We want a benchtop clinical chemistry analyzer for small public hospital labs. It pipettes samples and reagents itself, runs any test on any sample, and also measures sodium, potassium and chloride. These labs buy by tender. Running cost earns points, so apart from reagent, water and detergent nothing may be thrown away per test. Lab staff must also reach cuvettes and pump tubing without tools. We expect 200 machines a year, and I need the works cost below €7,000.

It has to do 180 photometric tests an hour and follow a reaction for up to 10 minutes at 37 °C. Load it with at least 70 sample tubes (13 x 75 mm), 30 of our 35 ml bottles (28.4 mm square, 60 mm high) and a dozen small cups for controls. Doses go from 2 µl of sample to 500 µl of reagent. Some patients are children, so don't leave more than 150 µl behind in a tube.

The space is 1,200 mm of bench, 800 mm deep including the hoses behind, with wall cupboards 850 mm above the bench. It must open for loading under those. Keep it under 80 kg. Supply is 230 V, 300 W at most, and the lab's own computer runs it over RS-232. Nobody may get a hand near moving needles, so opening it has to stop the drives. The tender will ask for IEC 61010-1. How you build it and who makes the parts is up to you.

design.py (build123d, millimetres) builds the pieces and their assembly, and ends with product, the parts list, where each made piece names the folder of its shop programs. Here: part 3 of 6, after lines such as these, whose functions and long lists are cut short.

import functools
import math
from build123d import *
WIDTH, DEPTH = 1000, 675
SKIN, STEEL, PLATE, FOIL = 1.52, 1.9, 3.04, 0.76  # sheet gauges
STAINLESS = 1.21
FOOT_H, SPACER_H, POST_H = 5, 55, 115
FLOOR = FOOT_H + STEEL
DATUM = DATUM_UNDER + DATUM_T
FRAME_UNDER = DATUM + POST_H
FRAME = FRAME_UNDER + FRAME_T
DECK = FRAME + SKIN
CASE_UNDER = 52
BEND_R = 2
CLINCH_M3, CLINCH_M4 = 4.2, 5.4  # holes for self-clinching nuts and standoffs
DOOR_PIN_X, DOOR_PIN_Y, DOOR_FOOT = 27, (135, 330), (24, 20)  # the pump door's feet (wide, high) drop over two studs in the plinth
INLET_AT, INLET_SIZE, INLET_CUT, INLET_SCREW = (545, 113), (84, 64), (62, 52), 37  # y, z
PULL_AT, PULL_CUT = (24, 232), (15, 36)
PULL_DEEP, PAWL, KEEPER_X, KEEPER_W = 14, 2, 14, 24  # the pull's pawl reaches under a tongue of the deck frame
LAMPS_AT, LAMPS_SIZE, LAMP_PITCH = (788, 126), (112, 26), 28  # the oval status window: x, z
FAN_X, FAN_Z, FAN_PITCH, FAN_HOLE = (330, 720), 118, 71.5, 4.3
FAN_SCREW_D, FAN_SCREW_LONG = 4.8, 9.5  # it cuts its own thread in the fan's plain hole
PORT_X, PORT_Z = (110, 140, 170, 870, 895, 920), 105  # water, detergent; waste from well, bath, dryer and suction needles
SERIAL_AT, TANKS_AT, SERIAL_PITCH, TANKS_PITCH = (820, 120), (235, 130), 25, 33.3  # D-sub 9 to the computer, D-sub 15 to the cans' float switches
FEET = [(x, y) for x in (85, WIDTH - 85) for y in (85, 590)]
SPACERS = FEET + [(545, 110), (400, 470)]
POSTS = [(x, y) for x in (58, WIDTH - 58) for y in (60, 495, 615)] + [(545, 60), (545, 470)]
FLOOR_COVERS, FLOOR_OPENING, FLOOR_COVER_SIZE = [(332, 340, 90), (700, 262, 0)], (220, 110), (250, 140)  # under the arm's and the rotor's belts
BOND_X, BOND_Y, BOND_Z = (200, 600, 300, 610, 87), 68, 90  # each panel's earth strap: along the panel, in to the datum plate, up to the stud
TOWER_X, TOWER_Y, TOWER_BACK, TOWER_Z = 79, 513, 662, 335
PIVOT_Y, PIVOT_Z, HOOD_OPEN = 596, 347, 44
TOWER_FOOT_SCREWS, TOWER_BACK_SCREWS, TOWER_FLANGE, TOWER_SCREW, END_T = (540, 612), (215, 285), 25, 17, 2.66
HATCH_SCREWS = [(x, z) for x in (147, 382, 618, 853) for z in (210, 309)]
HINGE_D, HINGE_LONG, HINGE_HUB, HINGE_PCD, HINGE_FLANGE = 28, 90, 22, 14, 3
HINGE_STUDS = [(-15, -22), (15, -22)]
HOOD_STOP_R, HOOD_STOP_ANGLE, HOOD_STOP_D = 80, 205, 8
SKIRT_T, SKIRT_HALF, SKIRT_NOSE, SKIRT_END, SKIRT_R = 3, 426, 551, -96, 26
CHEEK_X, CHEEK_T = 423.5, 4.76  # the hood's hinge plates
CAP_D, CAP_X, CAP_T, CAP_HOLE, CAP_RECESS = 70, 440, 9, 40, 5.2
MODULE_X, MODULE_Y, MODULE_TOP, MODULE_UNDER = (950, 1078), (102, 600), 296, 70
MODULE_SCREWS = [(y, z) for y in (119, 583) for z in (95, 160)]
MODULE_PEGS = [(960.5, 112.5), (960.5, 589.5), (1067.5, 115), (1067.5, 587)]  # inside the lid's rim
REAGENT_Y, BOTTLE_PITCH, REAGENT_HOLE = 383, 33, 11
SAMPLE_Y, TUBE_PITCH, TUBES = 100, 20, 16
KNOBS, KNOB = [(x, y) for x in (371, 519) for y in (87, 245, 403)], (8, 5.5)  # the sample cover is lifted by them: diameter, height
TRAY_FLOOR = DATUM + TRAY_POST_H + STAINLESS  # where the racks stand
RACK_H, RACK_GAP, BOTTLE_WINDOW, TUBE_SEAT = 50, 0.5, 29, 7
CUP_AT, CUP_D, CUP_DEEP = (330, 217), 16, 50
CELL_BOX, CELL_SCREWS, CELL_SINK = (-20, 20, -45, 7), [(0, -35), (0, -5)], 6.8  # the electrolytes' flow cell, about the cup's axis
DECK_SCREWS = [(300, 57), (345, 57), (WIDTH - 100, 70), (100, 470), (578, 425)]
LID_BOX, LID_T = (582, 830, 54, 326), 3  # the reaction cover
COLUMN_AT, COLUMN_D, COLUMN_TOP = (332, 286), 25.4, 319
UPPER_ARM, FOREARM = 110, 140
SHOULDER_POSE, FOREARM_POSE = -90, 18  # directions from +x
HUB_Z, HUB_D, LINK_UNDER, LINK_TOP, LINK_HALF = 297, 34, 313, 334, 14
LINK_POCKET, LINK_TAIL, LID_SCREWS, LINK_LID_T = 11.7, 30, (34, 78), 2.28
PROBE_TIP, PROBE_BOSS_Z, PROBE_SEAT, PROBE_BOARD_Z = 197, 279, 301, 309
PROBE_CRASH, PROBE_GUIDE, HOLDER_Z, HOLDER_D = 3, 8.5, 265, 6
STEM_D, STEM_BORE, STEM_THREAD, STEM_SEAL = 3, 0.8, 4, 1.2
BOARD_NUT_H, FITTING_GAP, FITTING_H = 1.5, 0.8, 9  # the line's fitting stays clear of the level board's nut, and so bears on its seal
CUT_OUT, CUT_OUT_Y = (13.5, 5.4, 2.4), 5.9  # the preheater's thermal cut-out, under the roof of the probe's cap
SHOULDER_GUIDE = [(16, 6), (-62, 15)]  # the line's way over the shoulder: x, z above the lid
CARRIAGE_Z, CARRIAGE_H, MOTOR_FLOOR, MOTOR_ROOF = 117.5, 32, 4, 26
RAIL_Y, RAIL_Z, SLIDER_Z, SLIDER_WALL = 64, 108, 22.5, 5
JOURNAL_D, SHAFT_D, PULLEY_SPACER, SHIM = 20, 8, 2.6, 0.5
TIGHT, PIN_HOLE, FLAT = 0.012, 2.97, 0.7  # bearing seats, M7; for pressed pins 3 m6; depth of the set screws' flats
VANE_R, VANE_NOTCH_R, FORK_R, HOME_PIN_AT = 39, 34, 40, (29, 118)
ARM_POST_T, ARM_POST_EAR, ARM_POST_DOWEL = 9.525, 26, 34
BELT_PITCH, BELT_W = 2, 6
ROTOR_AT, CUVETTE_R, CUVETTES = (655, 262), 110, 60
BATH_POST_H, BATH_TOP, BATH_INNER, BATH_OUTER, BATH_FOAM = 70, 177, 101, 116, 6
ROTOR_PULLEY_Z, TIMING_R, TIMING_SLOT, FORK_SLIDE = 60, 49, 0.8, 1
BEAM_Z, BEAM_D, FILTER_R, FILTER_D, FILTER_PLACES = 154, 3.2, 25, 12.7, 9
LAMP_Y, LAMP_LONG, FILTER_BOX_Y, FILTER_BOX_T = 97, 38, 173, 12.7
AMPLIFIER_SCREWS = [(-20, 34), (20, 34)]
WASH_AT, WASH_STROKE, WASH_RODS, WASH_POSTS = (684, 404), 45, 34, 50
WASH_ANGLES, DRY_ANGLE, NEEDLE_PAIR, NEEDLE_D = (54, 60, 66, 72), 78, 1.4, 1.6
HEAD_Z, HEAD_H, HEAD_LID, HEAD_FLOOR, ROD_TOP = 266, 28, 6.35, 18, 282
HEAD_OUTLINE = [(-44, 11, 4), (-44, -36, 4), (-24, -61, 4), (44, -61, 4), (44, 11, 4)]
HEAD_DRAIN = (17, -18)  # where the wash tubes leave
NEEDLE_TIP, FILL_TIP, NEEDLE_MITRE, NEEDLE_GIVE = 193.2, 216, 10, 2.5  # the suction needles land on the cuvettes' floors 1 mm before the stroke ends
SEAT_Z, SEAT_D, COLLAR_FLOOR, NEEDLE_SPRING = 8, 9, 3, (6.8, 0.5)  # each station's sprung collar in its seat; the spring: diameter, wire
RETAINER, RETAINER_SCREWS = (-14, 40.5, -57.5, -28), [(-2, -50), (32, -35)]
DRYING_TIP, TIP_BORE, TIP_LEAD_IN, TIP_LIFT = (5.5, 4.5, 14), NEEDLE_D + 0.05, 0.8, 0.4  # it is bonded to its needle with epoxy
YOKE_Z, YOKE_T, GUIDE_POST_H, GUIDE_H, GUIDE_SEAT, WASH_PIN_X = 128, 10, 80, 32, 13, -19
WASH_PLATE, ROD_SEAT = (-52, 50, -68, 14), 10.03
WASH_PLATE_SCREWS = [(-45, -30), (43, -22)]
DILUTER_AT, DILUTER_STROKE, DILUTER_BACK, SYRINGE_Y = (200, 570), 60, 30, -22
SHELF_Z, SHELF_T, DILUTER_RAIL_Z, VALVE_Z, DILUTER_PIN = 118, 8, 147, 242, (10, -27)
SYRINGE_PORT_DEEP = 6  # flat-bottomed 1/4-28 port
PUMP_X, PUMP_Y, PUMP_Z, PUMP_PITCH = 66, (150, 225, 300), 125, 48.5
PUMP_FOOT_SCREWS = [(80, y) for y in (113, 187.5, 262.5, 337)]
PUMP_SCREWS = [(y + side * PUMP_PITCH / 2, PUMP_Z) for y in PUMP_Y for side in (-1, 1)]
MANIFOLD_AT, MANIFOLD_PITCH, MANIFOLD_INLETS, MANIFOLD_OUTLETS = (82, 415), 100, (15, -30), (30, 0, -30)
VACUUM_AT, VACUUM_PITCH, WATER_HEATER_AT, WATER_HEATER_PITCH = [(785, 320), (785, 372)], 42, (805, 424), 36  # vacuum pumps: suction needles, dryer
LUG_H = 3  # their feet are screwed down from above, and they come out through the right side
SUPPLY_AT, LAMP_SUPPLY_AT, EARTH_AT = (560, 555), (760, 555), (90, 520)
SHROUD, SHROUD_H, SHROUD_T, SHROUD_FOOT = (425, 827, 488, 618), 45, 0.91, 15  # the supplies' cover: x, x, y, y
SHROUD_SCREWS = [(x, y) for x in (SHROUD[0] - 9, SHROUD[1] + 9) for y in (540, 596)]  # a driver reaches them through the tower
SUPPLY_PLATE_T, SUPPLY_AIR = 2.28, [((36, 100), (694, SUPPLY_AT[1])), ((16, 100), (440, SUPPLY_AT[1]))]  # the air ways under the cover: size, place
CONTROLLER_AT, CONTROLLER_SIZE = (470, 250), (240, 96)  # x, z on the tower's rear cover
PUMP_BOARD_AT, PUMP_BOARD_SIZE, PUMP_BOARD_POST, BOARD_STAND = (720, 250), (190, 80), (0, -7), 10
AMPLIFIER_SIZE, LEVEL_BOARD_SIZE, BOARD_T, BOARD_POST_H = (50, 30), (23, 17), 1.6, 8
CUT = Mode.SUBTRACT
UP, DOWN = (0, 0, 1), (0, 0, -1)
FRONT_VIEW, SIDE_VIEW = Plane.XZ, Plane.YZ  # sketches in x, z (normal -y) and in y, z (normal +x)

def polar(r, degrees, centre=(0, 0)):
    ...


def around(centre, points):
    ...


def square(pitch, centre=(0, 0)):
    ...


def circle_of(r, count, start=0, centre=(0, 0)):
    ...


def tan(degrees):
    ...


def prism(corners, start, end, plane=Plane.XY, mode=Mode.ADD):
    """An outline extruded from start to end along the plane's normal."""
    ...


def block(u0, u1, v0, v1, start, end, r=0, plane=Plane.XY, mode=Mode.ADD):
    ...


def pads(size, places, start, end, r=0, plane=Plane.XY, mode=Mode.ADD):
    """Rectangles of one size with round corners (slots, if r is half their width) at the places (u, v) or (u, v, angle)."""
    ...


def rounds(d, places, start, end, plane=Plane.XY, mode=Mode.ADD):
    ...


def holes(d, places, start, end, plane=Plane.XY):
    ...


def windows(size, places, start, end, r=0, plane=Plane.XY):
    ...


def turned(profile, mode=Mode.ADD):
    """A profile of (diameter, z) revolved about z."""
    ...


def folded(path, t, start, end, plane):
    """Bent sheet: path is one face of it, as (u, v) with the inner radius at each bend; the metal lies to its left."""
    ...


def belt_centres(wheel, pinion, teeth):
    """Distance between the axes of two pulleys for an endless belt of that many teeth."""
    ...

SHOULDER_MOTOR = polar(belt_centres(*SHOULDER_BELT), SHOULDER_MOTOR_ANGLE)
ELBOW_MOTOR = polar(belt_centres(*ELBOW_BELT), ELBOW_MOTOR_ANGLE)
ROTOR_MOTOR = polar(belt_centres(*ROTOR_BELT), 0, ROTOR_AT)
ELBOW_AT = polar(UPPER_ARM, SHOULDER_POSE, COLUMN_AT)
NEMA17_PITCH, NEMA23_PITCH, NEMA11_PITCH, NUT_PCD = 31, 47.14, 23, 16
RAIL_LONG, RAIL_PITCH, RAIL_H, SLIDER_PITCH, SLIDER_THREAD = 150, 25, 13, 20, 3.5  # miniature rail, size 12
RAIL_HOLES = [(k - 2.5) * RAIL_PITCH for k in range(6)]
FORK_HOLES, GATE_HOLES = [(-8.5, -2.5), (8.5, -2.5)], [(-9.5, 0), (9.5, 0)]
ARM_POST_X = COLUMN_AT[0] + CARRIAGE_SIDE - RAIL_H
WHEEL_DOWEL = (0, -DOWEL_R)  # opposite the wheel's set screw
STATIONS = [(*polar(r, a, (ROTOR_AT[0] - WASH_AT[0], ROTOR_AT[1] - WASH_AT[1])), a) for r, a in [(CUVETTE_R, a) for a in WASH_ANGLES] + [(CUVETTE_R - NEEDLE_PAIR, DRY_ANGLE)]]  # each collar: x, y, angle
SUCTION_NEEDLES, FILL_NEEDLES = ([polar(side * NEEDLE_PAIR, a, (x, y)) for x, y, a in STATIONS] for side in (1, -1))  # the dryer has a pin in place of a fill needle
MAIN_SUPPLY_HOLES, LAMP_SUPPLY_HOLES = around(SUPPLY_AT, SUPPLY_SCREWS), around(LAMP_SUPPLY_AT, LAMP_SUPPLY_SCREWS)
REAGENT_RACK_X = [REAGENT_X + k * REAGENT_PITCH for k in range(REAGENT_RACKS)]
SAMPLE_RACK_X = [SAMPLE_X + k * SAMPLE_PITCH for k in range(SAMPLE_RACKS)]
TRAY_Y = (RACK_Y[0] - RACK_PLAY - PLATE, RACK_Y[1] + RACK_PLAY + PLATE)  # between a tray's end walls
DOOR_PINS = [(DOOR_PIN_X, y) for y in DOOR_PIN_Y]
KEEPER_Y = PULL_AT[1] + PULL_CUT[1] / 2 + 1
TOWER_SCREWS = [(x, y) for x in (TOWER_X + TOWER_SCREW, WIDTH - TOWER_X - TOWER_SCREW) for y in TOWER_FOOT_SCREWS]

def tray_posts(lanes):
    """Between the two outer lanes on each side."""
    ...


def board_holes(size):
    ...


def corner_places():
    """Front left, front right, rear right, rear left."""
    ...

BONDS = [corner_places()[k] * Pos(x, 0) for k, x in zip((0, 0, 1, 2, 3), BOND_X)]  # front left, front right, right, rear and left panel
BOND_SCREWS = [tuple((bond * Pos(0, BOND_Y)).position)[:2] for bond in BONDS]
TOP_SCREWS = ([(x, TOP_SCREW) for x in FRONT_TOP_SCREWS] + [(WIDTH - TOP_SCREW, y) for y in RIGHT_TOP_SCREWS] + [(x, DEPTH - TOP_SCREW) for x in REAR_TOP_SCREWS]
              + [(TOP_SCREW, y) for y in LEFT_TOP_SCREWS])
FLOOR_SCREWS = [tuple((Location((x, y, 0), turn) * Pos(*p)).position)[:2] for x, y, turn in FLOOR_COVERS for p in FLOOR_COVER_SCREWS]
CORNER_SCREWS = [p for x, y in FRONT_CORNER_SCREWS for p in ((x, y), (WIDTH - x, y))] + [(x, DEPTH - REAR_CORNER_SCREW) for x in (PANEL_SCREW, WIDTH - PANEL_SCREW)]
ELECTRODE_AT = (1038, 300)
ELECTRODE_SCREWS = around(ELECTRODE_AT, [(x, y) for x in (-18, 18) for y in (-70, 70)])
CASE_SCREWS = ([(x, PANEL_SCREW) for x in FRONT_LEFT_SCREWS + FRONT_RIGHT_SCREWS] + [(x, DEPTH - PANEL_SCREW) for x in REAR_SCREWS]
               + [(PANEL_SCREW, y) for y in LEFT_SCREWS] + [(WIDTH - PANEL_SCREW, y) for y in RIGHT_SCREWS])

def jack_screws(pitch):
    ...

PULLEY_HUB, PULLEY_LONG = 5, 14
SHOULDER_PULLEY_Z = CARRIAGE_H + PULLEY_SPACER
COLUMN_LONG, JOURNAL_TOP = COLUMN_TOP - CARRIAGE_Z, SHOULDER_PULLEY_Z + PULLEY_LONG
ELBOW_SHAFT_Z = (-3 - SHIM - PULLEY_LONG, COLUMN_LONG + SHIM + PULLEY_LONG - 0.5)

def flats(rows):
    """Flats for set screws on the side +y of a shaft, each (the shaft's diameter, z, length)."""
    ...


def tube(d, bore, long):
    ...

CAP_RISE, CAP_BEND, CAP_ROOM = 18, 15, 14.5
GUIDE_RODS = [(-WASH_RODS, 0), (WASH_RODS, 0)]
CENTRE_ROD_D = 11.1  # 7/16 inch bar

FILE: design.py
CENTRE_ROD_PROFILE = [(8.3, 0), (9.5, 0), (10, 0.5), (10, YOKE_T + 4), (CENTRE_ROD_D, YOKE_T + 4), (CENTRE_ROD_D, ROD_TOP - YOKE_Z - 0.5), (CENTRE_ROD_D - 1, ROD_TOP - YOKE_Z),
                      (4, ROD_TOP - YOKE_Z), (4, ROD_TOP - YOKE_Z - 14), (0, ROD_TOP - YOKE_Z - 14), (0, 52), (8.3, 52)]
ROD_BUSH_PROFILE = [(CENTRE_ROD_D + 0.3, -6), (14.2, -6), (15, -5.6), (15, -LID_T - 1.1), (14.3, -LID_T - 1.1), (14.3, -LID_T), (15, -LID_T), (15, 0), (18, 0), (18, 22), (17, 22.5), (CENTRE_ROD_D + 0.3, 22.5)]


def make_wash_yoke():
    with BuildPart() as yoke:
        pads((2 * WASH_RODS + 18, 22), [(0, 0)], 0, YOKE_T, 6)
        holes(ROD_SEAT, GUIDE_RODS + [(0, 0)], 0, YOKE_T)  # the rods are bonded in while the guide holds them true
        holes(3.4, circle_of(NUT_PCD / 2, 4, 45), 0, YOKE_T)
        holes(PIN_HOLE, [(WASH_PIN_X, 0)], 0, YOKE_T)
    return yoke.part


def make_wash_guide():
    """Its long acetal bores are the rods' bushes."""
    with BuildPart() as guide:
        pads((2 * WASH_POSTS + 16, 26), [(0, 1)], 0, GUIDE_H, 4)
        holes(10.1, GUIDE_RODS, 0, GUIDE_H)
        holes(CENTRE_ROD_D + 0.8, [(0, 0)], 0, GUIDE_H)
        holes(4.5, [(x, 2) for x in (-WASH_POSTS, WASH_POSTS)], 0, GUIDE_H)
        holes(8, [(x, 2) for x in (-WASH_POSTS, WASH_POSTS)], GUIDE_SEAT, GUIDE_H)
        holes(3, [(WASH_PIN_X, u) for u, _ in GATE_HOLES], 0, 9)  # M3
    return guide.part


def make_centre_rod():
    """Stands on the nut's flange; hollow below, for the lead screw."""
    with BuildPart() as rod:
        turned(CENTRE_ROD_PROFILE)
    return rod.part


def make_rod_bush():
    """A DIN 471 circlip holds it in the wash plate."""
    with BuildPart() as bush:
        turned(ROD_BUSH_PROFILE)
    return bush.part


def make_wash_plate():
    with BuildPart() as plate:
        block(*WASH_PLATE, 0, LID_T, 4)
        holes(11.5, GUIDE_RODS, 0, LID_T)
        holes(15.3, [(0, 0)], 0, LID_T)
        holes(9, SUCTION_NEEDLES[-1:], 0, LID_T)
        holes(7.5, [station[:2] for station in STATIONS[:-1]], 0, LID_T)
        holes(12, [HEAD_DRAIN], 0, LID_T)
        holes(3.4, WASH_PLATE_SCREWS, 0, LID_T)
    return plate.part


def make_wash_head():
    with BuildPart() as head:
        prism(HEAD_OUTLINE, 0, HEAD_H)
        prism([(-38, -10, 4), (-38, -34, 4), (-21, -58, 4), (41, -58, 4), (41, -10, 4)], HEAD_FLOOR, HEAD_H, mode=CUT)  # room for the tubes
        holes(10.1, GUIDE_RODS, 0, ROD_TOP - HEAD_Z + 1)
        holes(CENTRE_ROD_D + 0.1, [(0, 0)], 0, ROD_TOP - HEAD_Z)
        holes(4.5, [(0, 0)], 0, HEAD_H)
        holes(SEAT_D, [station[:2] for station in STATIONS], SEAT_Z, HEAD_FLOOR)
        holes(NEEDLE_D + 0.05, SUCTION_NEEDLES + FILL_NEEDLES, 0, SEAT_Z)
        holes(3, RETAINER_SCREWS, HEAD_FLOOR - 10, HEAD_FLOOR)  # M3
        holes(10, [HEAD_DRAIN], 0, HEAD_FLOOR)
    return head.part


def make_wash_head_lid():
    with BuildPart() as lid:
        prism(HEAD_OUTLINE, 0, HEAD_LID)
        holes(4.5, [(0, 0)], 0, HEAD_LID)
    return lid.part


NEEDLE_TOP, SPRING_Z, NEEDLE_COLLAR_H = HEAD_Z + HEAD_FLOOR - 2, HEAD_Z + SEAT_Z + COLLAR_FLOOR, HEAD_FLOOR - SEAT_Z - NEEDLE_GIVE
NEEDLE_COLLAR_PROFILE = [(0, 0), (SEAT_D - 0.7, 0), (SEAT_D - 0.1, 0.3), (SEAT_D - 0.1, NEEDLE_COLLAR_H), (NEEDLE_SPRING[0] + 0.3, NEEDLE_COLLAR_H), (NEEDLE_SPRING[0] + 0.3, COLLAR_FLOOR), (0, COLLAR_FLOOR)]


def make_needle_collar():
    """Bonded on a station's two needles, which are changed with it."""
    with BuildPart() as collar:
        turned(NEEDLE_COLLAR_PROFILE)
        holes(NEEDLE_D + 0.05, [(-NEEDLE_PAIR, 0), (NEEDLE_PAIR, 0)], 0, COLLAR_FLOOR)
    return collar.part


def make_needle_spring():
    outer, wire = NEEDLE_SPRING
    return tube(outer, outer - 2 * wire, HEAD_Z + HEAD_FLOOR - SPRING_Z)


def make_spring_retainer():
    with BuildPart() as retainer:
        block(*RETAINER, 0, STAINLESS, 4)
        windows((2 * NEEDLE_PAIR + 3, 3), STATIONS, 0, STAINLESS, 1.5)  # for the tubes
        holes(3.4, RETAINER_SCREWS, 0, STAINLESS)
    return retainer.part


def make_suction_needle():
    """Its slanted end can't seal on a cuvette's floor."""
    rise = NEEDLE_D / 2 * tan(NEEDLE_MITRE)
    with BuildPart() as needle:
        rounds(NEEDLE_D, [(0, 0)], 0, NEEDLE_TOP - NEEDLE_TIP)
        holes(1, [(0, 0)], 0, NEEDLE_TOP - NEEDLE_TIP)
        prism([(-NEEDLE_D, -1), (NEEDLE_D, -1), (NEEDLE_D, 3 * rise), (-NEEDLE_D, -rise)], -NEEDLE_D, NEEDLE_D, FRONT_VIEW, CUT)
    return needle.part


def make_fill_needle():
    return tube(NEEDLE_D, 1, NEEDLE_TOP - FILL_TIP)


def make_drying_tip(lead_in=TIP_LEAD_IN):
    """The vacuum pump draws air down the 0.2 mm gap round it, which strips the cuvette's walls."""
    with BuildPart() as tip:
        pads(DRYING_TIP[:2], [(0, 0)], 0, DRYING_TIP[2], 1)
        if lead_in:
            chamfer(tip.edges().group_by(Axis.Z)[0], lead_in)
        holes(TIP_BORE, [(0, 0)], 0, DRYING_TIP[2])
    return tip.part


# ================================================================ diluter and pumps
DILUTER_SLIDER_Z = 23  # the rail's slider above the shelf's underside
VALVE_SCREWS = [(x, VALVE_Z + 14) for x in (-9, 9)]
SUPPLY_Z = DATUM + SUPPLY_PLATE_T


def make_diluter_plate():
    """y is the height above the bench; the rail lies on z = 0."""
    with BuildPart() as plate:
        block(-24, 24, DATUM, VALVE_Z + 30, -ARM_POST_T, 0)
        holes(3, [(0, DILUTER_RAIL_Z + z) for z in RAIL_HOLES], -ARM_POST_T, 0)  # M3
        holes(3.4, VALVE_SCREWS, -ARM_POST_T, 0)
        holes(4, [(x, -ARM_POST_T / 2) for x in (-16, 16)], -DATUM - 13, -DATUM, FRONT_VIEW)  # M4
    return plate.part


def make_diluter_slider():
    """Origin: the lead screw's axis on the shelf's underside."""
    back = DILUTER_BACK - RAIL_H
    with BuildPart() as slider:
        block(-15, 15, -32, back, 0, SHELF_T)
        block(-15, 15, back - 5, back, SHELF_T, DILUTER_SLIDER_Z + 15)
        holes(9, [(0, 0)], 0, SHELF_T)
        holes(3.4, circle_of(NUT_PCD / 2, 4, 45), 0, SHELF_T)
        holes(3, [(0, SYRINGE_Y)], 0, SHELF_T)  # M3
        holes(PIN_HOLE, [DILUTER_PIN], 0, SHELF_T)
        holes(3.4, square(SLIDER_PITCH, (0, DILUTER_SLIDER_Z)), -back, 5 - back, FRONT_VIEW)
    return slider.part


def make_pump_bracket():
    with BuildPart() as bracket:
        folded([(PUMP_X, PUMP_Z + 30), (PUMP_X, DATUM, BEND_R), (PUMP_X + 24, DATUM)], STEEL, -PUMP_Y[-1] - 48, -PUMP_Y[0] + 48, FRONT_VIEW)
        holes(4.5, PUMP_FOOT_SCREWS, DATUM, DATUM + STEEL)
        holes(29, [(y, PUMP_Z) for y in PUMP_Y], PUMP_X, PUMP_X + STEEL, SIDE_VIEW)
        holes(CLINCH_M3, PUMP_SCREWS, PUMP_X, PUMP_X + STEEL, SIDE_VIEW)
    return bracket.part


def make_supply_plate():
    """Bears both supplies. It shares their cover's four screws, and comes out with them through the rear."""
    x0, x1, y0, y1 = SHROUD
    with BuildPart() as plate:
        block(x0 - SHROUD_FOOT, x1 + SHROUD_FOOT, y0, y1, 0, SUPPLY_PLATE_T, 3)
        for size, at in SUPPLY_AIR:
            windows(size, [at], 0, SUPPLY_PLATE_T, 8)
        holes(4.5, SHROUD_SCREWS + MAIN_SUPPLY_HOLES, 0, SUPPLY_PLATE_T)
        holes(3.4, LAMP_SUPPLY_HOLES, 0, SUPPLY_PLATE_T)
    return plate.part


def make_supply_cover():
    """Keeps drips and loose leads off both supplies; it is open only toward the fans."""
    (x0, x1, y0, y1), top, foot, r = SHROUD, DATUM + SHROUD_H, SUPPLY_Z + SHROUD_T, 1
    bend = SHROUD_T + r + 0.3
    with BuildPart() as cover:
        folded([(x1 + SHROUD_FOOT, foot), (x1, foot, r), (x1, top, r), (x0, top, r), (x0, foot, r), (x0 - SHROUD_FOOT, foot)], SHROUD_T, -y1 + bend, -y0 - bend, FRONT_VIEW)
        folded([(y1 - SHROUD_T, top + 8), (y1 - SHROUD_T, top, r), (y0, top, r), (y0, SUPPLY_Z + 0.5)], SHROUD_T, x0 + bend, x1 - bend, SIDE_VIEW)
        holes(4.5, SHROUD_SCREWS, SUPPLY_Z, foot)
    return cover.part


# ================================================================ boards
AMPLIFIER_HOLES = [(x, 4) for x, _ in AMPLIFIER_SCREWS]
LEVEL_BOARD_HOLES = [(0, 0, STEM_D + 0.2), (-PROBE_GUIDE, 0, 2.2)]


def board(size, screws):
    with BuildPart() as bare:
        pads(size, [(0, 0)], 0, BOARD_T)
        holes(3.2, screws, 0, BOARD_T)
    return bare.part


def make_controller_board():
    return board(CONTROLLER_SIZE, board_holes(CONTROLLER_SIZE))


def make_pump_board():
    return board(PUMP_BOARD_SIZE, board_holes(PUMP_BOARD_SIZE))


def make_photometer_board():
    return board(AMPLIFIER_SIZE, AMPLIFIER_HOLES)


def make_level_board():
    with BuildPart() as bare:
        pads(LEVEL_BOARD_SIZE, [(0, 0)], 0, BOARD_T, 1)
        for x, y, d in LEVEL_BOARD_HOLES:
            holes(d, [(x, y)], 0, BOARD_T)
    return bare.part


# ================================================================ bought parts, modelled simply
def hexagon(af, start, end, places=((0, 0),), mode=Mode.ADD):
    for place in places:
        prism(circle_of(af / math.sqrt(3), 6, 0, place), start, end, mode=mode)


KEYS = {2.5: (2, 1.5), 3: (2.5, 2), 4: (3, 2.5), 5: (4, 3), 8: (6, 5)}  # hexagon keys: cap screws, button and countersunk screws
CAP_HEADS = {2.5: 4.5, 3: 5.5, 4: 7, 5: 8.5, 8: 13}
STANDOFF_THREAD = 2  # stock standoffs are tapped so many diameters deep


@functools.cache
def make_screw(standard, d, long):
    with BuildPart() as screw:
        if standard == "ISO4762":
            high = d
            turned([(0, -long), (d, -long), (d, 0), (CAP_HEADS[d], 0), (CAP_HEADS[d], high, 0.1 * d), (0, high)])
        elif standard == "ISO7380":
            high = 0.55 * d
            turned([(0, -long), (d, -long), (d, 0), (1.9 * d, 0), (1.9 * d, 0.1 * d), (1.4 * d, high, 0.5 * d), (0, high)])
        elif standard == "ISO10642":
            high = 0
            turned([(0, -long), (d, -long), (d, -0.62 * d), (2.24 * d, 0), (0, 0)])
        else:
            high = 0
            rounds(d, [(0, 0)], -long, 0)
        hexagon(d / 2 if standard == "ISO4026" else KEYS[d][standard != "ISO4762"], high - 0.4 * d, high, mode=CUT)
    return screw.part


def make_standoff(d, af, long, stud):
    with BuildPart() as standoff:
        hexagon(af, 0, long)
        holes(d, [(0, 0)], long - min(long - 1.5, STANDOFF_THREAD * d), long)
        if stud:
            rounds(d, [(0, 0)], -stud, 0)
        else:
            holes(d, [(0, 0)], 0, STANDOFF_THREAD * d)
    return standoff.part


def make_nut(d, af, high, insert=0):
    with BuildPart() as nut:
        hexagon(af, 0, high)
        rounds(0.9 * af, [(0, 0)], 0, high + insert)
        holes(d, [(0, 0)], 0, high + insert)
    return nut.part


def make_revolved(profile):
    with BuildPart() as piece:
        turned(profile)
    return piece.part


def make_clinch_nut(d, hole, body, high):
    return make_revolved([(d, -0.9), (hole, -0.9), (hole, 0), (body, 0), (body, high), (d, high)])


def make_pin(d, long):
    return make_revolved([(0, 0), (0.88 * d, 0), (d, 0.06 * d), (d, long - 0.06 * d), (0.88 * d, long), (0, long)])


def make_elbow_shaft():
    long = ELBOW_SHAFT_Z[1] - ELBOW_SHAFT_Z[0]
    plain = make_pin(SHAFT_D, long)
    with BuildPart() as shaft:
        add(plain)
        flats([(SHAFT_D, z - ELBOW_SHAFT_Z[0], PULLEY_HUB) for z in (-3 - SHIM - PULLEY_HUB / 2, COLUMN_LONG + SHIM + PULLEY_HUB / 2)])
    return shaft.part


BEARINGS = {"6804": (20, 23.8, 32, 7), "688": (8, 10.6, 16, 5), "6801": (12, 14.9, 21, 5), "6002": (15, 20.4, 32, 9)}  # bore, inner ring, outside, width


def make_inner_ring(number):
    bore, ring, _, width = BEARINGS[number]
    return tube(ring, bore, width)


def make_outer_ring(number):
    _, ring, outside, width = BEARINGS[number]
    return tube(outside, ring + 0.4, width)


def make_clip(groove, outside, t, gap):
    with BuildPart() as clip:
        rounds(outside, [(0, 0)], 0, t)
        holes(groove, [(0, 0)], 0, t)
        block(0, outside, -gap / 2, gap / 2, 0, t, mode=CUT)
    return clip.part


# side, length, hole pitch, thread, pilot, its height, shaft, its length
NEMA23, NEMA17, NEMA17_LONG, NEMA11 = (56.4, 41, NEMA23_PITCH, 4, 38.1, 1.6, 6.35, 21), (42.3, 34, NEMA17_PITCH, 3, 22, 2, 5, 24), (42.3, 40, NEMA17_PITCH, 3, 22, 2, 5, 24), (28, 32, NEMA11_PITCH, 2.5, 22, 2, 5, 20)


def make_stepper(frame, shaft=None):
    """The flange's face is z = 0; the leads plug in at +x."""
    side, long, pitch, thread, pilot, pilot_h, d, _ = frame
    with BuildPart() as motor:
        for z0, z1, corner in ((-long / 5, 0, side / 11), (-0.75 * long, -long / 5, side / 7), (-long, -0.75 * long, side / 11)):
            a, b = side / 2, side / 2 - corner
            prism([(a, b), (b, a), (-b, a), (-a, b), (-a, -b), (-b, -a), (b, -a), (a, -b)], z0, z1)
        rounds(pilot, [(0, 0)], 0, pilot_h)
        holes((shaft or d) + 0.1, [(0, 0)], 3 - long, pilot_h)
        block(side / 2, side / 2 + 1.5, -6, 6, 1 - long, 7 - long)
        holes(thread, square(pitch), -{2.5: 2.5, 3: 4.5, 4: 5}[thread], 0)
        if thread == 4:
            windows((14, 14), square(pitch + 4.4), -long, -5, 4.8)
    return motor.part


def make_stepper_shaft(frame, flat=15):
    long, d, out = frame[1], frame[6], frame[7]
    with BuildPart() as shaft:
        turned([(0, 3.1 - long), (d, 3.1 - long), (d, out - 0.3), (d - 0.6, out), (0, out)])
        block(-d, d, d / 2 - 0.5, d, out - flat, out, mode=CUT)
    return shaft.part


def make_lead_screw(frame, long):
    return make_revolved([(0, 3.1 - frame[1]), (8, 3.1 - frame[1]), (8, long - 0.8), (6.4, long), (0, long)])


def make_lead_nut():
    """z = 0 is the flange's face on the barrel's side."""
    with BuildPart() as nut:
        turned([(8, -3.5), (22, -3.5), (22, 0), (10.2, 0), (10.2, 11.5), (8, 11.5)])
        holes(3, circle_of(NUT_PCD / 2, 4, 45), -3.5, 0)
    return nut.part


def belt_lean(belt):
    big, small = (n * BELT_PITCH / (2 * math.pi) for n in belt[:2])
    c = belt_centres(*belt)
    return big, small, c, math.asin((big - small) / c)


def make_belt(belt):
    """GT2 belt round its wheel at the origin and its pinion on +x."""
    big, small, c, a = belt_lean(belt)
    run = c * math.cos(a)

    def point(s, h):
        if s < run:
            return (big + h) * math.sin(a) + s * math.cos(a), (big + h) * math.cos(a) - s * math.sin(a)
        if (s := s - run) < small * (math.pi - 2 * a):
            return polar(small + h, math.degrees(math.pi / 2 - a - s / small), (c, 0))
        if (s := s - small * (math.pi - 2 * a)) < run:
            return c + (small + h) * math.sin(a) - s * math.cos(a), -(small + h) * math.cos(a) - s * math.sin(a)
        return polar(big + h, math.degrees(a - math.pi / 2 - (s - run) / big))

    teeth = [point((k + 0.5) * BELT_PITCH + u, h) for k in range(belt[2]) for u, h in ((-0.55, -0.24), (-0.3, -0.9), (0.3, -0.9), (0.55, -0.24))]
    top1, top2 = polar(big + 0.45, 90 - math.degrees(a)), polar(small + 0.45, 90 - math.degrees(a), (c, 0))
    with BuildPart() as loop:
        with BuildLine() as back:
            Line(top1, top2)
            ThreePointArc(top2, (c + small + 0.45, 0), (top2[0], -top2[1]))
            Line((top2[0], -top2[1]), (top1[0], -top1[1]))
            ThreePointArc((top1[0], -top1[1]), (-big - 0.45, 0), top1)
        extrude(Face(back.wire(), [Wire.make_polygon([(x, y, 0) for x, y in teeth])]), amount=BELT_W, dir=UP)
    return loop.part


def make_pulley(belt, which, bore, hub, heading, way=1, flanges=2, dowel=False):
    """The belt's wheel (0) or pinion (1), its grooves in step with a belt that heads that way. The hub's end is z = 0, and the set screw lies along +y."""
    big, small, c, a = belt_lean(belt)
    teeth, r = belt[which], (big, small)[which] - 0.254
    phase = heading + math.degrees(math.pi / 2 - a + (BELT_PITCH / 2 / big if which == 0 else (c * math.cos(a) - BELT_PITCH / 2) / small))
    with BuildPart() as pulley:
        rounds(hub, [(0, 0)], 0, way * PULLEY_HUB)
        for z in (PULLEY_HUB, PULLEY_LONG - 1)[:flanges]:
            rounds(max(round(2 * r + 3), 15), [(0, 0)], way * z, way * (z + 1))
        rim = [polar(r - deep, phase + k * 360 / teeth + math.degrees(u / (r + 0.254))) for k in range(teeth) for u, deep in ((-0.68, 0), (-0.45, 0.75), (0.45, 0.75), (0.68, 0))]
        extrude(Face(Wire.make_polygon([(x, y, way * (PULLEY_HUB + 1)) for x, y in rim])), amount=PULLEY_LONG - PULLEY_HUB - flanges, dir=(0, 0, way))
        holes(bore, [(0, 0)], 0, way * PULLEY_LONG)
        holes(3, [(0, way * PULLEY_HUB / 2)], -hub, 0, FRONT_VIEW)
        if dowel:
            holes(PIN_HOLE, [WHEEL_DOWEL], 0, way * PULLEY_LONG)
    return pulley.part


def make_rail():
    with BuildPart() as rail:
        prism([(-6, 0), (6, 0), (6, 4.5), (5, 5.5), (6, 6.5), (6, 8), (-6, 8), (-6, 6.5), (-5, 5.5), (-6, 4.5)], -RAIL_LONG / 2, RAIL_LONG / 2, SIDE_VIEW)
        holes(3.5, [(x, 0) for x in RAIL_HOLES], 0, 8)
        holes(6, [(x, 0) for x in RAIL_HOLES], 3.5, 8)
    return rail.part


def make_rail_slider():
    with BuildPart() as slider:
        block(-16.2, 16.2, -13.5, 13.5, 3, RAIL_H)
        block(-22.7, 22.7, -13, 13, 3, RAIL_H - 0.5)
        prism([(-6.04, 0), (6.04, 0), (6.04, 4.52), (5.06, 5.5), (6.04, 6.48), (6.04, 8.04), (-6.04, 8.04), (-6.04, 6.48), (-5.06, 5.5), (-6.04, 4.52)], -30, 30, SIDE_VIEW, CUT)
        holes(3, square(SLIDER_PITCH), RAIL_H - SLIDER_THREAD, RAIL_H)
    return slider.part


def make_fork():
    """Optical fork whose gap lies parallel to its foot and opens toward +y."""
    with BuildPart() as fork:
        block(-13, 13, -6, 1, 0, 2.5, 2)
        block(-3.5, 3.5, -6, 7, 0, 13)
        block(-4, 4, 0, 8, 5, 9.5, mode=CUT)
        windows((3.2 + 2 * FORK_SLIDE, 3.2), FORK_HOLES, 0, 2.5, 1.6)
    return fork.part


def make_gate():
    """Optical fork whose gap opens away from its foot."""
    with BuildPart() as gate:
        pads((25, 6), [(0, 0)], 0, 2.5, 3)
        block(-6.3, 6.3, -3, 3, 0, 11)
        block(-2.5, 2.5, -3, 3, 3, 11, mode=CUT)
        holes(3.2, GATE_HOLES, 0, 2.5)
    return gate.part


def make_hinge_body():
    """z points out of the tower; z = 0 lies on the inside of its end."""
    with BuildPart() as hinge:
        rounds(HINGE_D, [(0, 0)], -HINGE_LONG, 0)
        prism([(-HINGE_D / 2, 0), (-21, -17), (-21, -28, 3), (21, -28, 3), (21, -17), (HINGE_D / 2, 0)], -HINGE_FLANGE, 0)
        holes(HINGE_HUB + 0.1, [(0, 0)], 4 - HINGE_LONG, 0)
        holes(4.5, HINGE_STUDS, -HINGE_FLANGE, 0)
    return hinge.part


HINGE_OUT = END_T + CHEEK_X - (WIDTH / 2 - TOWER_X)


def make_hinge_hub():
    with BuildPart() as hub:
        rounds(HINGE_HUB, [(0, 0)], 4 - HINGE_LONG, HINGE_OUT)
        holes(4, circle_of(HINGE_PCD / 2, 3, 90), HINGE_OUT - 9, HINGE_OUT)
    return hub.part


def make_panel_pull():
    """A slam latch in one piece. It snaps into the door, and slides toward -y against its own leaf to draw its pawl back."""
    catch, keeper, half, end = FRAME_UNDER - DECK, KEEPER_Y - PULL_AT[1], PULL_CUT[0] / 2 - 0.15, PULL_CUT[1] / 2
    back = PAWL + 1.5 - end
    with BuildPart() as pull:
        pads((PULL_CUT[0] + 5, PULL_CUT[1] + 6), [(0, 0)], 0, 1.5, 2)
        block(-half, half, back, end, -PULL_DEEP, 0, 1.2)
        pads((PULL_CUT[0] + 0.8, 6), [(0, 0)], -SKIN - 1.5, -SKIN)  # barbs
        prism([(end - 1, catch), (keeper + PAWL, catch), (keeper + PAWL, catch - 0.8), (end, -PULL_DEEP), (end - 1, -PULL_DEEP)], -5, 5, SIDE_VIEW)
        prism([(back + 0.5, -PULL_DEEP), (back + 0.5, 1 - PULL_DEEP), (back - 0.2, 1 - PULL_DEEP), (0.8 - end, -0.5), (-end, -0.5), (back - 0.8, -PULL_DEEP)], -5, 5, SIDE_VIEW)
        windows((10, 22), [(0, 0)], -7, 1.5, 2)
    return pull.part


def make_module_pull():
    with BuildPart() as pull:
        pads((42, 18), [(0, 0)], 0, 3, 2)
        windows((24, 10), [(0, 0)], 1, 3, 2)
    return pull.part


INLET_BODY = [size - 0.6 for size in INLET_CUT]
BOOT = [size + 3 for size in INLET_BODY]


def make_inlet():
    """C14 inlet, fuse drawer and rocker switch; z points out of the case."""
    with BuildPart() as inlet:
        pads(INLET_SIZE, [(0, 0)], 0, 3, 5)
        pads(INLET_BODY, [(0, 0)], -42, 0, 2)
        prism([(-2, -12.2), (-2, 12.2), (-13, 12.2), (-18.3, 7), (-18.3, -7), (-13, -12.2)], -14, 3, mode=CUT)
        pads((4, 2), [(-8, -7), (-8, 7), (-12, 0)], -14, -2)
        windows((9, 26), [(6, 0)], 2, 3, 1)
        pads((13, 21), [(21, 0)], 3, 7, 1.5)
        holes(3.4, [(-INLET_SCREW, 0), (INLET_SCREW, 0)], 0, 3)
    return inlet.part


def make_inlet_boot():
    """It and its tie are drawn in the inlet's frame."""
    with BuildPart() as boot:
        pads(BOOT, [(0, 0)], -52, -8, 3.5)
        rounds(14, [(0, 0)], -60, -52)
        windows(INLET_BODY, [(0, 0)], -50.5, -8, 2)
        holes(11, [(0, 0)], -60, -50)
    return boot.part


def make_boot_tie():
    with BuildPart() as tie:
        pads([size + 1.8 for size in BOOT], [(0, 0)], -20, -15.2, 4.4)
        pads((5, 5), [(0, -BOOT[1] / 2 - 2.5)], -21, -14.2)
        windows([size - 0.4 for size in BOOT], [(0, 0)], -20, -15.2, 3.3)
    return tie.part


def make_fan():
    with BuildPart() as fan:
        pads((80, 80), [(0, 0)], 0, 25, 4)
        holes(77, [(0, 0)], 0, 25)
        rounds(34, [(0, 0)], 0, 23)
        pads((79, 4), [(0, 0), (0, 0, 90)], 0, 3)
        pads((22, 9), [(*polar(26, k * 360 / 7), k * 360 / 7 + 15) for k in range(7)], 8, 20, 3)
        holes(FAN_HOLE, square(FAN_PITCH), 0, 25)
    return fan.part


def make_d_sub(pitch):
    half = pitch / 2
    with BuildPart() as socket:
        pads((pitch + 6, 12.5), [(0, 0)], 0, 4, 1)
        pads((pitch - 6, 10.5), [(0, 0)], 4, 12, 2)
        prism([(4 - half, 4.2, 2), (5.3 - half, -4.2, 2), (half - 5.3, -4.2, 2), (half - 4, 4.2, 2)], -6, 0)
        holes(3, jack_screws(pitch), 0, 4)
    return socket.part


def make_bulkhead():
    with BuildPart() as fitting:
        hexagon(15, 0, 5)
        rounds(10, [(0, 0)], -10, 0)
        rounds(5, [(0, 0)], -20, 15)
        holes(3, [(0, 0)], -20, 15)
    return fitting.part


def make_barb(long):
    with BuildPart() as barb:
        hexagon(8, 0, 4)
        rounds(5, [(0, 0)], -long, 0)
        rounds(4, [(0, 0)], 4, 14)
        holes(2.5, [(0, 0)], -long, 14)
    return barb.part


BRANCH_LONG = 13


def barbs(ways):
    return circle_of(3 if ways > 1 else 0, ways)


def make_branch(ways):
    """M5 to barbs for fine tube."""
    with BuildPart() as branch:
        hexagon(10, 0, 7)
        rounds(5, [(0, 0)], -5, 0)
        rounds(NEEDLE_D, barbs(ways), 7, BRANCH_LONG)
        holes(2.5, [(0, 0)], -5, 3)
        holes(8, [(0, 0)], 3, 4.5)
        holes(1, barbs(ways), 4, BRANCH_LONG)
    return branch.part


def make_line_fitting():
    """Grips the PTFE tube by a ferrule; the floor of its port presses the seal onto the stem."""
    port = STEM_THREAD + STEM_SEAL
    with BuildPart() as fitting:
        hexagon(5.5, 0, FITTING_H)
        holes(STEM_D, [(0, 0)], 0, port)
        holes(STEM_BORE, [(0, 0)], port, FITTING_H)
        holes(1.6, [(0, 0)], port + 0.6, FITTING_H)
    return fitting.part


def make_cut_out():
    """Its two leads leave at -x."""
    with BuildPart() as switch:
        pads(CUT_OUT[:2], [(0, 0)], -CUT_OUT[2], 0, 0.8)
    return switch.part


def lugs(pitch):
    pads((16, pitch + 8), [(0, 0)], 0, LUG_H, 3)
    holes(3.4, [(0, -pitch / 2), (0, pitch / 2)], 0, LUG_H)


VACUUM_PORT, HEATER_PORT = (15.5, 38), (30, 12)  # from the middle, above the foot


def make_vacuum_pump():
    """It draws in at -x and blows out at +x, over its motor."""
    half, z = VACUUM_PORT
    with BuildPart() as pump:
        pads((2 * half, 2 * half), [(0, 0)], 0, z + 7, 3)
        rounds(28, [(0, 16)], half, half + 40, SIDE_VIEW)
        rounds(5, [(0, z)], half, half + 10, SIDE_VIEW)
        holes(5, [(0, z)], -half, 6 - half, SIDE_VIEW)
        lugs(VACUUM_PITCH)
    return pump.part


def make_water_heater():
    """Water comes in at +x and leaves at -x; a plastic shell insulates it."""
    half, z = HEATER_PORT
    with BuildPart() as heater:
        pads((2 * half, 26), [(0, 0)], 0, 2 * z + 6, 3)
        rounds(5, [(0, z)], half, half + 10, SIDE_VIEW)
        holes(5, [(0, z)], -half, 6 - half, SIDE_VIEW)
        lugs(WATER_HEATER_PITCH)
    return heater.part

CELL_Z = DATUM + PLATE
CELL_H = DECK - CUP_DEEP - 4 - CELL_Z
CELL_PORTS = (CELL_H - 9, 14)  # calibrant just under the cup, waste below the electrodes


def make_flow_cell():
    """The electrodes are stacked under the cup's spigot, which an O-ring seals; tubes and cable leave at -y."""
    x0, x1, y0, y1 = CELL_BOX
    with BuildPart() as cell:
        block(*CELL_BOX, 0, CELL_H, 3)
        rounds(3, [(-8, z) for z in CELL_PORTS], -y0, 6 - y0, FRONT_VIEW)
        holes(6.1, [(0, 0)], CELL_H - 6.2, CELL_H)
        holes(3, CELL_SCREWS, 0, 6)
    return cell.part


def make_supply(size, screws, d):
    """The terminals lie on the step at -x."""
    long, wide, high = size
    with BuildPart() as supply:
        block(17 - long / 2, long / 2, -wide / 2, wide / 2, 0, high)
        block(-long / 2, 17 - long / 2, -wide / 2, wide / 2, 0, 8)
        block(2 - long / 2, 15 - long / 2, 4 - wide / 2, wide / 2 - 4, 8, 20)
        windows((4, wide - 24), [(x, 0) for x in range(int(28 - long / 2), int(long / 2 - 8), 10)], high - 1, high, 2)
        holes(d, screws, 0, 5)
    return supply.part


def make_pump():
    """The flange lies on z = 0, the motor points to +z, the two ports to +y."""
    with BuildPart() as pump:
        pads((PUMP_PITCH + 8, 14), [(0, 0)], -2, 0, 7)
        rounds(38, [(0, 0)], -22, 0)
        rounds(28, [(0, 0)], 0, 46)
        rounds(5, [(-9, -12), (9, -12)], -28, 0, FRONT_VIEW)
        holes(3.4, [(-PUMP_PITCH / 2, 0), (PUMP_PITCH / 2, 0)], -2, 0)
    return pump.part


def make_manifold():
    """Water and detergent come in at +x; water for the diluter, water for the rinse pump and detergent for its own pump leave at -x."""
    with BuildPart() as manifold:
        pads((26, MANIFOLD_PITCH + 12), [(0, 0)], 0, 6, 3)
        pads((26, MANIFOLD_PITCH - 12), [(0, 0)], 6, 22)
        rounds(19, [(0, y) for y in (-30, 0, 30)], 22, 56)
        rounds(5, [(y, 13) for y in MANIFOLD_INLETS], 0, 20, SIDE_VIEW)
        rounds(5, [(y, 13) for y in MANIFOLD_OUTLETS], -20, 0, SIDE_VIEW)
        holes(4.5, [(0, -MANIFOLD_PITCH / 2), (0, MANIFOLD_PITCH / 2)], 0, 6)
    return manifold.part


def make_electrodes():
    """The electrodes' amplifier, two pumps, two valves and the pack for calibrant and waste on one base."""
    with BuildPart() as unit:
        pads((56, 220), [(0, 0)], 0, 30, 3)
        pads((50, 40), [(0, -80)], 30, 60, 3)
        pads((56, 64), [(0, -137)], 0, 110, 3)
        rounds(38, [(0, -35), (0, 10)], 30, 95)
        rounds(19, [(0, 50), (0, 80)], 30, 66)
        holes(4, [(x - ELECTRODE_AT[0], y - ELECTRODE_AT[1]) for x, y in ELECTRODE_SCREWS], 0, 9)
    return unit.part


def make_diluter_valve():
    """The syringe screws into its underside at the origin (1/4-28), until its nose seals on the port's floor."""
    back = DILUTER_BACK - SYRINGE_Y
    with BuildPart() as valve:
        block(-13, 13, -13, 13, 0, 28, 3)
        rounds(25, [(0, 14)], 10 - back, -13, FRONT_VIEW)
        block(-14, 14, back - 10, back, 0, 28)
        rounds(7, [(0, 14)], -21, 21, SIDE_VIEW)
        holes(6.35, [(0, 0)], 0, SYRINGE_PORT_DEEP)
        holes(3, [(x, z - VALVE_Z) for x, z in VALVE_SCREWS], -back, 7 - back, FRONT_VIEW)
    return valve.part


def make_heater():
    with BuildPart() as heater:
        rounds(2 * BATH_INNER, [(0, 0)], 0, 14)
        holes(2 * BATH_INNER - 3, [(0, 0)], 0, 14)
        block(-9, 9, BATH_INNER - 8, BATH_INNER - 1, 0, 14)  # thermistor and cut-out
    return heater.part


def make_bottle():
    with BuildPart() as bottle:
        pads((BOTTLE_WINDOW - 0.6, BOTTLE_WINDOW - 0.6), [(0, 0)], 0, 56, 4)
        rounds(17, [(0, 0)], 56, 60)
        windows((BOTTLE_WINDOW - 2.6, BOTTLE_WINDOW - 2.6), [(0, 0)], 1, 55, 3)
        holes(14, [(0, 0)], 55, 60)
    return bottle.part


def make_ring_terminal():
    with BuildPart() as terminal:
        rounds(8, [(0, 0)], 0, 0.8)
        block(0, 12, -2, 2, 0, 0.8)
        block(7, 16, -2, 2, 0, 4)
        holes(4.3, [(0, 0)], 0, 0.8)
    return terminal.part


SYRINGE_BARREL = [(4.61, -80), (9, -80), (9, -1), (6.35, -1), (6.35, SYRINGE_PORT_DEEP), (1, SYRINGE_PORT_DEEP), (1, -6), (4.61, -6)]  # 1 ml in 60 mm
SYRINGE_PLUNGER = [(0, -6), (3, -6), (3, 0), (8, 0), (8, 5), (3, 5), (3, 72), (4.55, 72), (4.55, 78), (0, 78)]
LAMP = [(0, -6), (13.94, -6), (13.94, 10), (8, 10), (8, 21, 3), (0, 21)]
LENS = [(0, 0), (FILTER_D, 0), (FILTER_D, 2), (7, 3.6, 9), (0, 3.6)]
PHOTODIODE = [(0, -BOARD_POST_H), (5, -BOARD_POST_H), (5, -0.6), (9.2, -0.6), (9.2, 0), (8.3, 0), (8.3, 4), (0, 4)]  # its two legs, which plug into the board, are drawn as one stem
FAN_SCREW = [(0, -FAN_SCREW_LONG), (1, -FAN_SCREW_LONG), (FAN_SCREW_D, 3.8 - FAN_SCREW_LONG), (FAN_SCREW_D, 0), (9.1, 0), (9.1, 2.3), (6.1, 4), (0, 4)]
LED = [(0, -4), (3, -4), (3, 0), (5.8, 0), (5.8, 1), (5, 1), (5, 8.6, 2.4), (0, 8.6)]
HALL_SWITCH = [(0, -END_T), (8, -END_T), (8, 0), (11, 0), (11, 1.5), (8, 1.5), (8, 20), (0, 20)]
RUBBER_FOOT = [(0, -FOOT_H), (27, -FOOT_H, 1), (30, 0), (5, 0), (5, 10), (0, 10)]
SAMPLE_TUBE = [(0, 0), (13, 0, 6), (13, 75), (11.4, 75), (11.4, 0.8, 5.2), (0, 0.8)]
TUBE_SINK = 6 - math.sqrt(6**2 - (TUBE_SEAT / 2 - 0.5)**2)  # how far its round end dips into the rack's seat
WELD_STUD = [(0, 0), (5.5, 0), (5.5, 1), (4, 1), (4, 8), (0, 8)]
CLINCH_STUD = [(0, 0), (4, 0), (4, 11.5), (3.1, 12), (0, 12)]
KNOB_STUD = [(0, 0), (3, 0), (3, 5.65), (2.3, 6), (0, 6)]
KNOB_PROFILE = [(3, 0.6), (3.6, 0), (KNOB[0], 0), (*KNOB, 1), (0, KNOB[1]), (0, KNOB[1] - 0.5), (3, KNOB[1] - 0.5)]
MODULE_PEG = [(0, -3), (8.4, -3), (10, 0), (0, 0)]
GLIDE = [(0, -SKIRT_T), (2.8, -SKIRT_T), (2.8, 0), (5.5, 0), (5.5, 1.5, 1), (0, 1.5)]
GROMMET = [(12, 2, 0.4), (21, 2, 0.8), (21, 0), (16, 0), (16, -SKIN), (18, -SKIN), (14.5, -SKIN - 3), (12, -SKIN - 3, 0.4)]


def thumb_screw(d, long, head, high):
    return [(0, -long), (d, -long), (d, 0), (head, 0), (head, high, 0.5), (0, high)]


# ================================================================ places
def facing(origin, normal, x=None):
    return Location(Plane(origin, x, normal) if x else Plane(origin, z_dir=normal))


def on(frame, points, z, way=1):
    """Places on the face z of a frame, each pointing out of it (way 1) or into it (-1)."""
    return [frame * Location((p[0], p[1], z), (0 if way > 0 else 180, 0, 0)) for p in points]


def set_screw(frame, reach, z):
    """A set screw along the frame's +y whose top lies at reach."""
    return [frame * facing((0, reach, z), (0, 1, 0))]


def spot(frame, x=0, y=0, z=0):
    return [round(v, 3) for v in (frame * Pos(x, y, z)).position]


CASE = Location()
FRONT_LEFT, FRONT_RIGHT, REAR_RIGHT, REAR_LEFT = corner_places()
FRONT = Location(FRONT_VIEW)
LEFT_WALL, RIGHT_WALL, REAR_WALL = REAR_LEFT * FRONT, FRONT_RIGHT * FRONT, REAR_RIGHT * FRONT
INLET = LEFT_WALL * Pos(DEPTH - INLET_AT[0], INLET_AT[1])
STATUS = FRONT * Pos(*LAMPS_AT)
SERIAL, TANKS = (REAR_WALL * Location((WIDTH - x, z, -SKIN), (0, 180, 0)) for x, z in (SERIAL_AT, TANKS_AT))
TOWER_FRONT, TOWER_REAR = Pos(0, TOWER_Y) * FRONT, Pos(0, TOWER_BACK) * FRONT
HOOD = Location((WIDTH / 2, PIVOT_Y, PIVOT_Z), (-HOOD_OPEN, 0, 0))
HINGES = [facing((WIDTH / 2 + side * (WIDTH / 2 - TOWER_X - END_T), PIVOT_Y, PIVOT_Z), (side, 0, 0), (0, side, 0)) for side in (-1, 1)]
HUBS = [HOOD * facing((side * (CHEEK_X - HINGE_OUT), 0, 0), (side, 0, 0), (0, side, 0)) for side in (-1, 1)]
ARM_POST = Pos(ARM_POST_X, COLUMN_AT[1] + RAIL_Y) * Location(SIDE_VIEW)
LIFT_RAIL = ARM_POST * Location((0, RAIL_Z, 0), 90)
CARRIAGE = Pos(*COLUMN_AT, CARRIAGE_Z)
SHOULDER_DRIVE, ELBOW_DRIVE = CARRIAGE * Pos(*SHOULDER_MOTOR, MOTOR_ROOF), CARRIAGE * Location((*ELBOW_MOTOR, MOTOR_FLOOR), (0, 180, 0))
COLUMN = CARRIAGE * Rot(0, 0, SHOULDER_POSE)
SHOULDER_WHEEL, SHOULDER_PINION = COLUMN * Pos(0, 0, SHOULDER_PULLEY_Z), CARRIAGE * Pos(*SHOULDER_MOTOR, SHOULDER_PULLEY_Z)
ELBOW_WHEEL, ELBOW_PINION = COLUMN * Pos(0, 0, -3 - SHIM), CARRIAGE * Pos(*ELBOW_MOTOR, -3 - SHIM)
SHOULDER_FORK, ELBOW_FORK = CARRIAGE * Pos(0, -FORK_R, CARRIAGE_H), CARRIAGE * Location((0, -FORK_R, 0), (0, 180, 0))
UPPER = Location((*COLUMN_AT, 0), SHOULDER_POSE)
ELBOW = UPPER * Pos(UPPER_ARM, 0)
FORE = Location((*ELBOW_AT, 0), FOREARM_POSE)
PIN, PROBE = FORE * Rot(0, 0, 90), FORE * Pos(FOREARM, 0)
HORN = UPPER * Pos(0, 0, LINK_TOP + LINK_LID_T)
HORN_MOUTH = HORN * facing((SHOULDER_GUIDE[1][0], 0, SHOULDER_GUIDE[1][1]), (SHOULDER_GUIDE[0][0] - SHOULDER_GUIDE[1][0], 0, SHOULDER_GUIDE[0][1] - SHOULDER_GUIDE[1][1]))
CUT_OUT_AT = PROBE * Pos(0, CUT_OUT_Y, PROBE_BOARD_Z + CAP_ROOM)
ROTOR = Pos(*ROTOR_AT)
SPINDLE = ROTOR * Rot(0, 0, -90)
TRAY_ENDS = [Pos(0, y, TRAY_FLOOR - STAINLESS) * FRONT for y in (TRAY_Y[0], TRAY_Y[1] + STAINLESS)]
COMBS = [Pos(0, y, TRAY_FLOOR - STAINLESS) * FRONT for y in (TRAY_Y[0] + PLATE, TRAY_Y[1])]
ROTOR_DRIVE = Location((*ROTOR_MOTOR, DATUM), (0, 180, 0))
ROTOR_WHEEL, ROTOR_PINION = SPINDLE * Pos(0, 0, ROTOR_PULLEY_Z), Pos(*ROTOR_MOTOR, ROTOR_PULLEY_Z)
LAMP_BLOCK = facing((ROTOR_AT[0], LAMP_Y, DATUM), (0, 1, 0), (-1, 0, 0))
FILTER_BOX = Pos(ROTOR_AT[0], FILTER_BOX_Y + FILTER_BOX_T, BEAM_Z - FILTER_R) * FRONT
FILTER_BACK = FILTER_BOX * Location((0, 0, -PLATE), (0, 180, 0))
FILTER_WHEEL = FILTER_BOX * Pos(0, 0, 3.5)
WASH, DILUTER = Pos(*WASH_AT), Pos(*DILUTER_AT)
DILUTER_PLATE = DILUTER * Pos(0, DILUTER_BACK) * FRONT
DILUTER_RAIL = DILUTER_PLATE * Location((0, DILUTER_RAIL_Z, 0), 90)
PUMP_WALL = Pos(PUMP_X, 0) * Location(SIDE_VIEW)
SUCTION_BRANCH, DRYER_BARB = (facing((x - VACUUM_PORT[0], y, DATUM + VACUUM_PORT[1]), (-1, 0, 0), (0, 1, 0)) for x, y in VACUUM_AT)
RINSE_BRANCH = facing((WATER_HEATER_AT[0] - HEATER_PORT[0], WATER_HEATER_AT[1], DATUM + HEATER_PORT[1]), (-1, 0, 0), (0, 1, 0))
EARTH_SCREWS = [EARTH_AT] + BOND_SCREWS
TOWER_COVER_SCREWS = [[(x, z) for z in TOWER_BACK_SCREWS] for x in (TOWER_X + TOWER_SCREW, WIDTH - TOWER_X - TOWER_SCREW)]
HOOD_STOPS = [polar(HOOD_STOP_R, angle) for angle in (180 - HOOD_STOP_ANGLE, HOOD_STOP_ANGLE)]
CAPS = [HOOD * facing((side * CAP_X, 0, 0), (side, 0, 0)) for side in (-1, 1)]
STUDS = [bond * facing((0, SKIN, BOND_Z), (0, 1, 0), UP) for bond in BONDS]
NUT_SCREWS = circle_of(NUT_PCD / 2, 4, 45)
BUTTON_M3x5, BUTTON_M3x6, BUTTON_M4x6, BUTTON_M4x8, BUTTON_M4x10 = (f"Button screw M{size}" for size in ("3x5", "3x6", "4x6", "4x8", "4x10"))
NUT_M3, NUT_M4 = "Clinch nut M3", "Clinch nut M4"

FITTED = [  # small parts: what they belong to, their piece, their places
    ("feet", "Rubber foot", on(CASE, FEET, FOOT_H)),
    ("spacers", "Spacer", on(CASE, SPACERS, FLOOR)),
    ("floor screws", "Button screw M5x10", on(CASE, SPACERS[len(FEET):], FOOT_H, -1)),
    ("datum screws", "Cap screw M5x16", on(CASE, SPACERS, DATUM)),
    ("posts", "Deck post", on(CASE, POSTS, DATUM)),
    ("frame screws", "Countersunk screw M4x12", on(CASE, POSTS, FRAME)),
    ("case screws", BUTTON_M4x6, on(CASE, CASE_SCREWS + CORNER_SCREWS, CASE_UNDER, -1)),
    ("plinth nuts", NUT_M4, on(CASE, CASE_SCREWS + CORNER_SCREWS, CASE_UNDER + SKIN + STEEL)),
    ("plinth nuts", NUT_M3, on(CASE, FLOOR_SCREWS, FLOOR)),
    ("floor covers", "Floor cover", [Location((x, y, FOOT_H - SKIN), turn) for x, y, turn in FLOOR_COVERS]),
    ("floor cover screws", BUTTON_M3x5, on(CASE, FLOOR_SCREWS, FOOT_H - SKIN, -1)),
    ("deck screws", BUTTON_M3x6, on(CASE, DECK_SCREWS, DECK)),
    ("top screws", "Painted screw M3x6", on(CASE, TOP_SCREWS, DECK)),
    ("door pins", "Door pin", on(CASE, DOOR_PINS, CASE_UNDER + SKIN)),
    ("door feet", "Door foot", [REAR_LEFT * Pos(DEPTH - y, 0) for y in DOOR_PIN_Y]),
    *[(f"{bay} posts", "Tray post", on(CASE, tray_posts(lanes), DATUM)) for bay, lanes in (("Reagent", REAGENT_RACK_X), ("Sample", SAMPLE_RACK_X))],
    ("knob studs", "Knob stud", on(CASE, KNOBS, FRAME)),
    ("knobs", "Cover knob", on(CASE, KNOBS, DECK)),
    ("cell screws", "Countersunk screw M3x8", on(CASE, around(CUP_AT, CELL_SCREWS), DATUM, -1)),
    ("tubes", "Sample tube", on(CASE, [(SAMPLE_RACK_X[1], SAMPLE_Y + k * TUBE_PITCH) for k in range(8)], TRAY_FLOOR + STAINLESS - TUBE_SINK)),
    ("bottles", "Reagent bottle", on(CASE, [(REAGENT_RACK_X[2], REAGENT_Y - k * BOTTLE_PITCH) for k in range(4, 10)], TRAY_FLOOR + STAINLESS)),
    ("inlet screws", BUTTON_M3x6, on(INLET, [(-INLET_SCREW, 0), (INLET_SCREW, 0)], 3)),
    ("inlet nuts", NUT_M3, on(INLET, [(-INLET_SCREW, 0), (INLET_SCREW, 0)], -SKIN, -1)),
    ("status lamps", "Status lamp", on(STATUS, [(k * LAMP_PITCH, 0) for k in (-1, 0, 1)], -9)),
    ("fans", "Fan", on(REAR_WALL, [(WIDTH - x, FAN_Z) for x in FAN_X], -SKIN, -1)),
    ("fan screws", "Fan screw", on(REAR_WALL, [p for x in FAN_X for p in square(FAN_PITCH, (WIDTH - x, FAN_Z))], 0)),
    ("ports", "Fluid port", on(REAR_WALL, [(WIDTH - x, PORT_Z) for x in PORT_X], 0)),
    ("port nuts", "Port nut", on(REAR_WALL, [(WIDTH - x, PORT_Z) for x in PORT_X], -SKIN, -1)),
    ("jack posts", "Jack post", on(SERIAL, jack_screws(SERIAL_PITCH), -SKIN, -1) + on(TANKS, jack_screws(TANKS_PITCH), -SKIN, -1)),
    ("module screws", BUTTON_M3x5, on(RIGHT_WALL, MODULE_SCREWS, -SKIN, -1)),
    ("module nuts", NUT_M3, on(RIGHT_WALL, MODULE_SCREWS, SKIN)),
    ("module pegs", "Module peg", on(CASE, MODULE_PEGS, DECK, -1)),
    ("electrode screws", BUTTON_M4x10, on(CASE, ELECTRODE_SCREWS, MODULE_UNDER, -1)),
    ("tower screws", BUTTON_M4x10, on(CASE, TOWER_SCREWS, DECK + END_T)),
    ("hatch screws", "Painted screw M3x5", on(TOWER_FRONT, HATCH_SCREWS, SKIN)),
    ("hatch nuts", NUT_M3, on(TOWER_FRONT, HATCH_SCREWS, -SKIN, -1)),
    ("tower cover screws", BUTTON_M4x6, on(TOWER_REAR, sum(TOWER_COVER_SCREWS, []), 0, -1)),
    *[(f"tower nuts {k}", NUT_M4, on(TOWER_REAR, screws, SKIN + END_T)) for k, screws in enumerate(TOWER_COVER_SCREWS)],
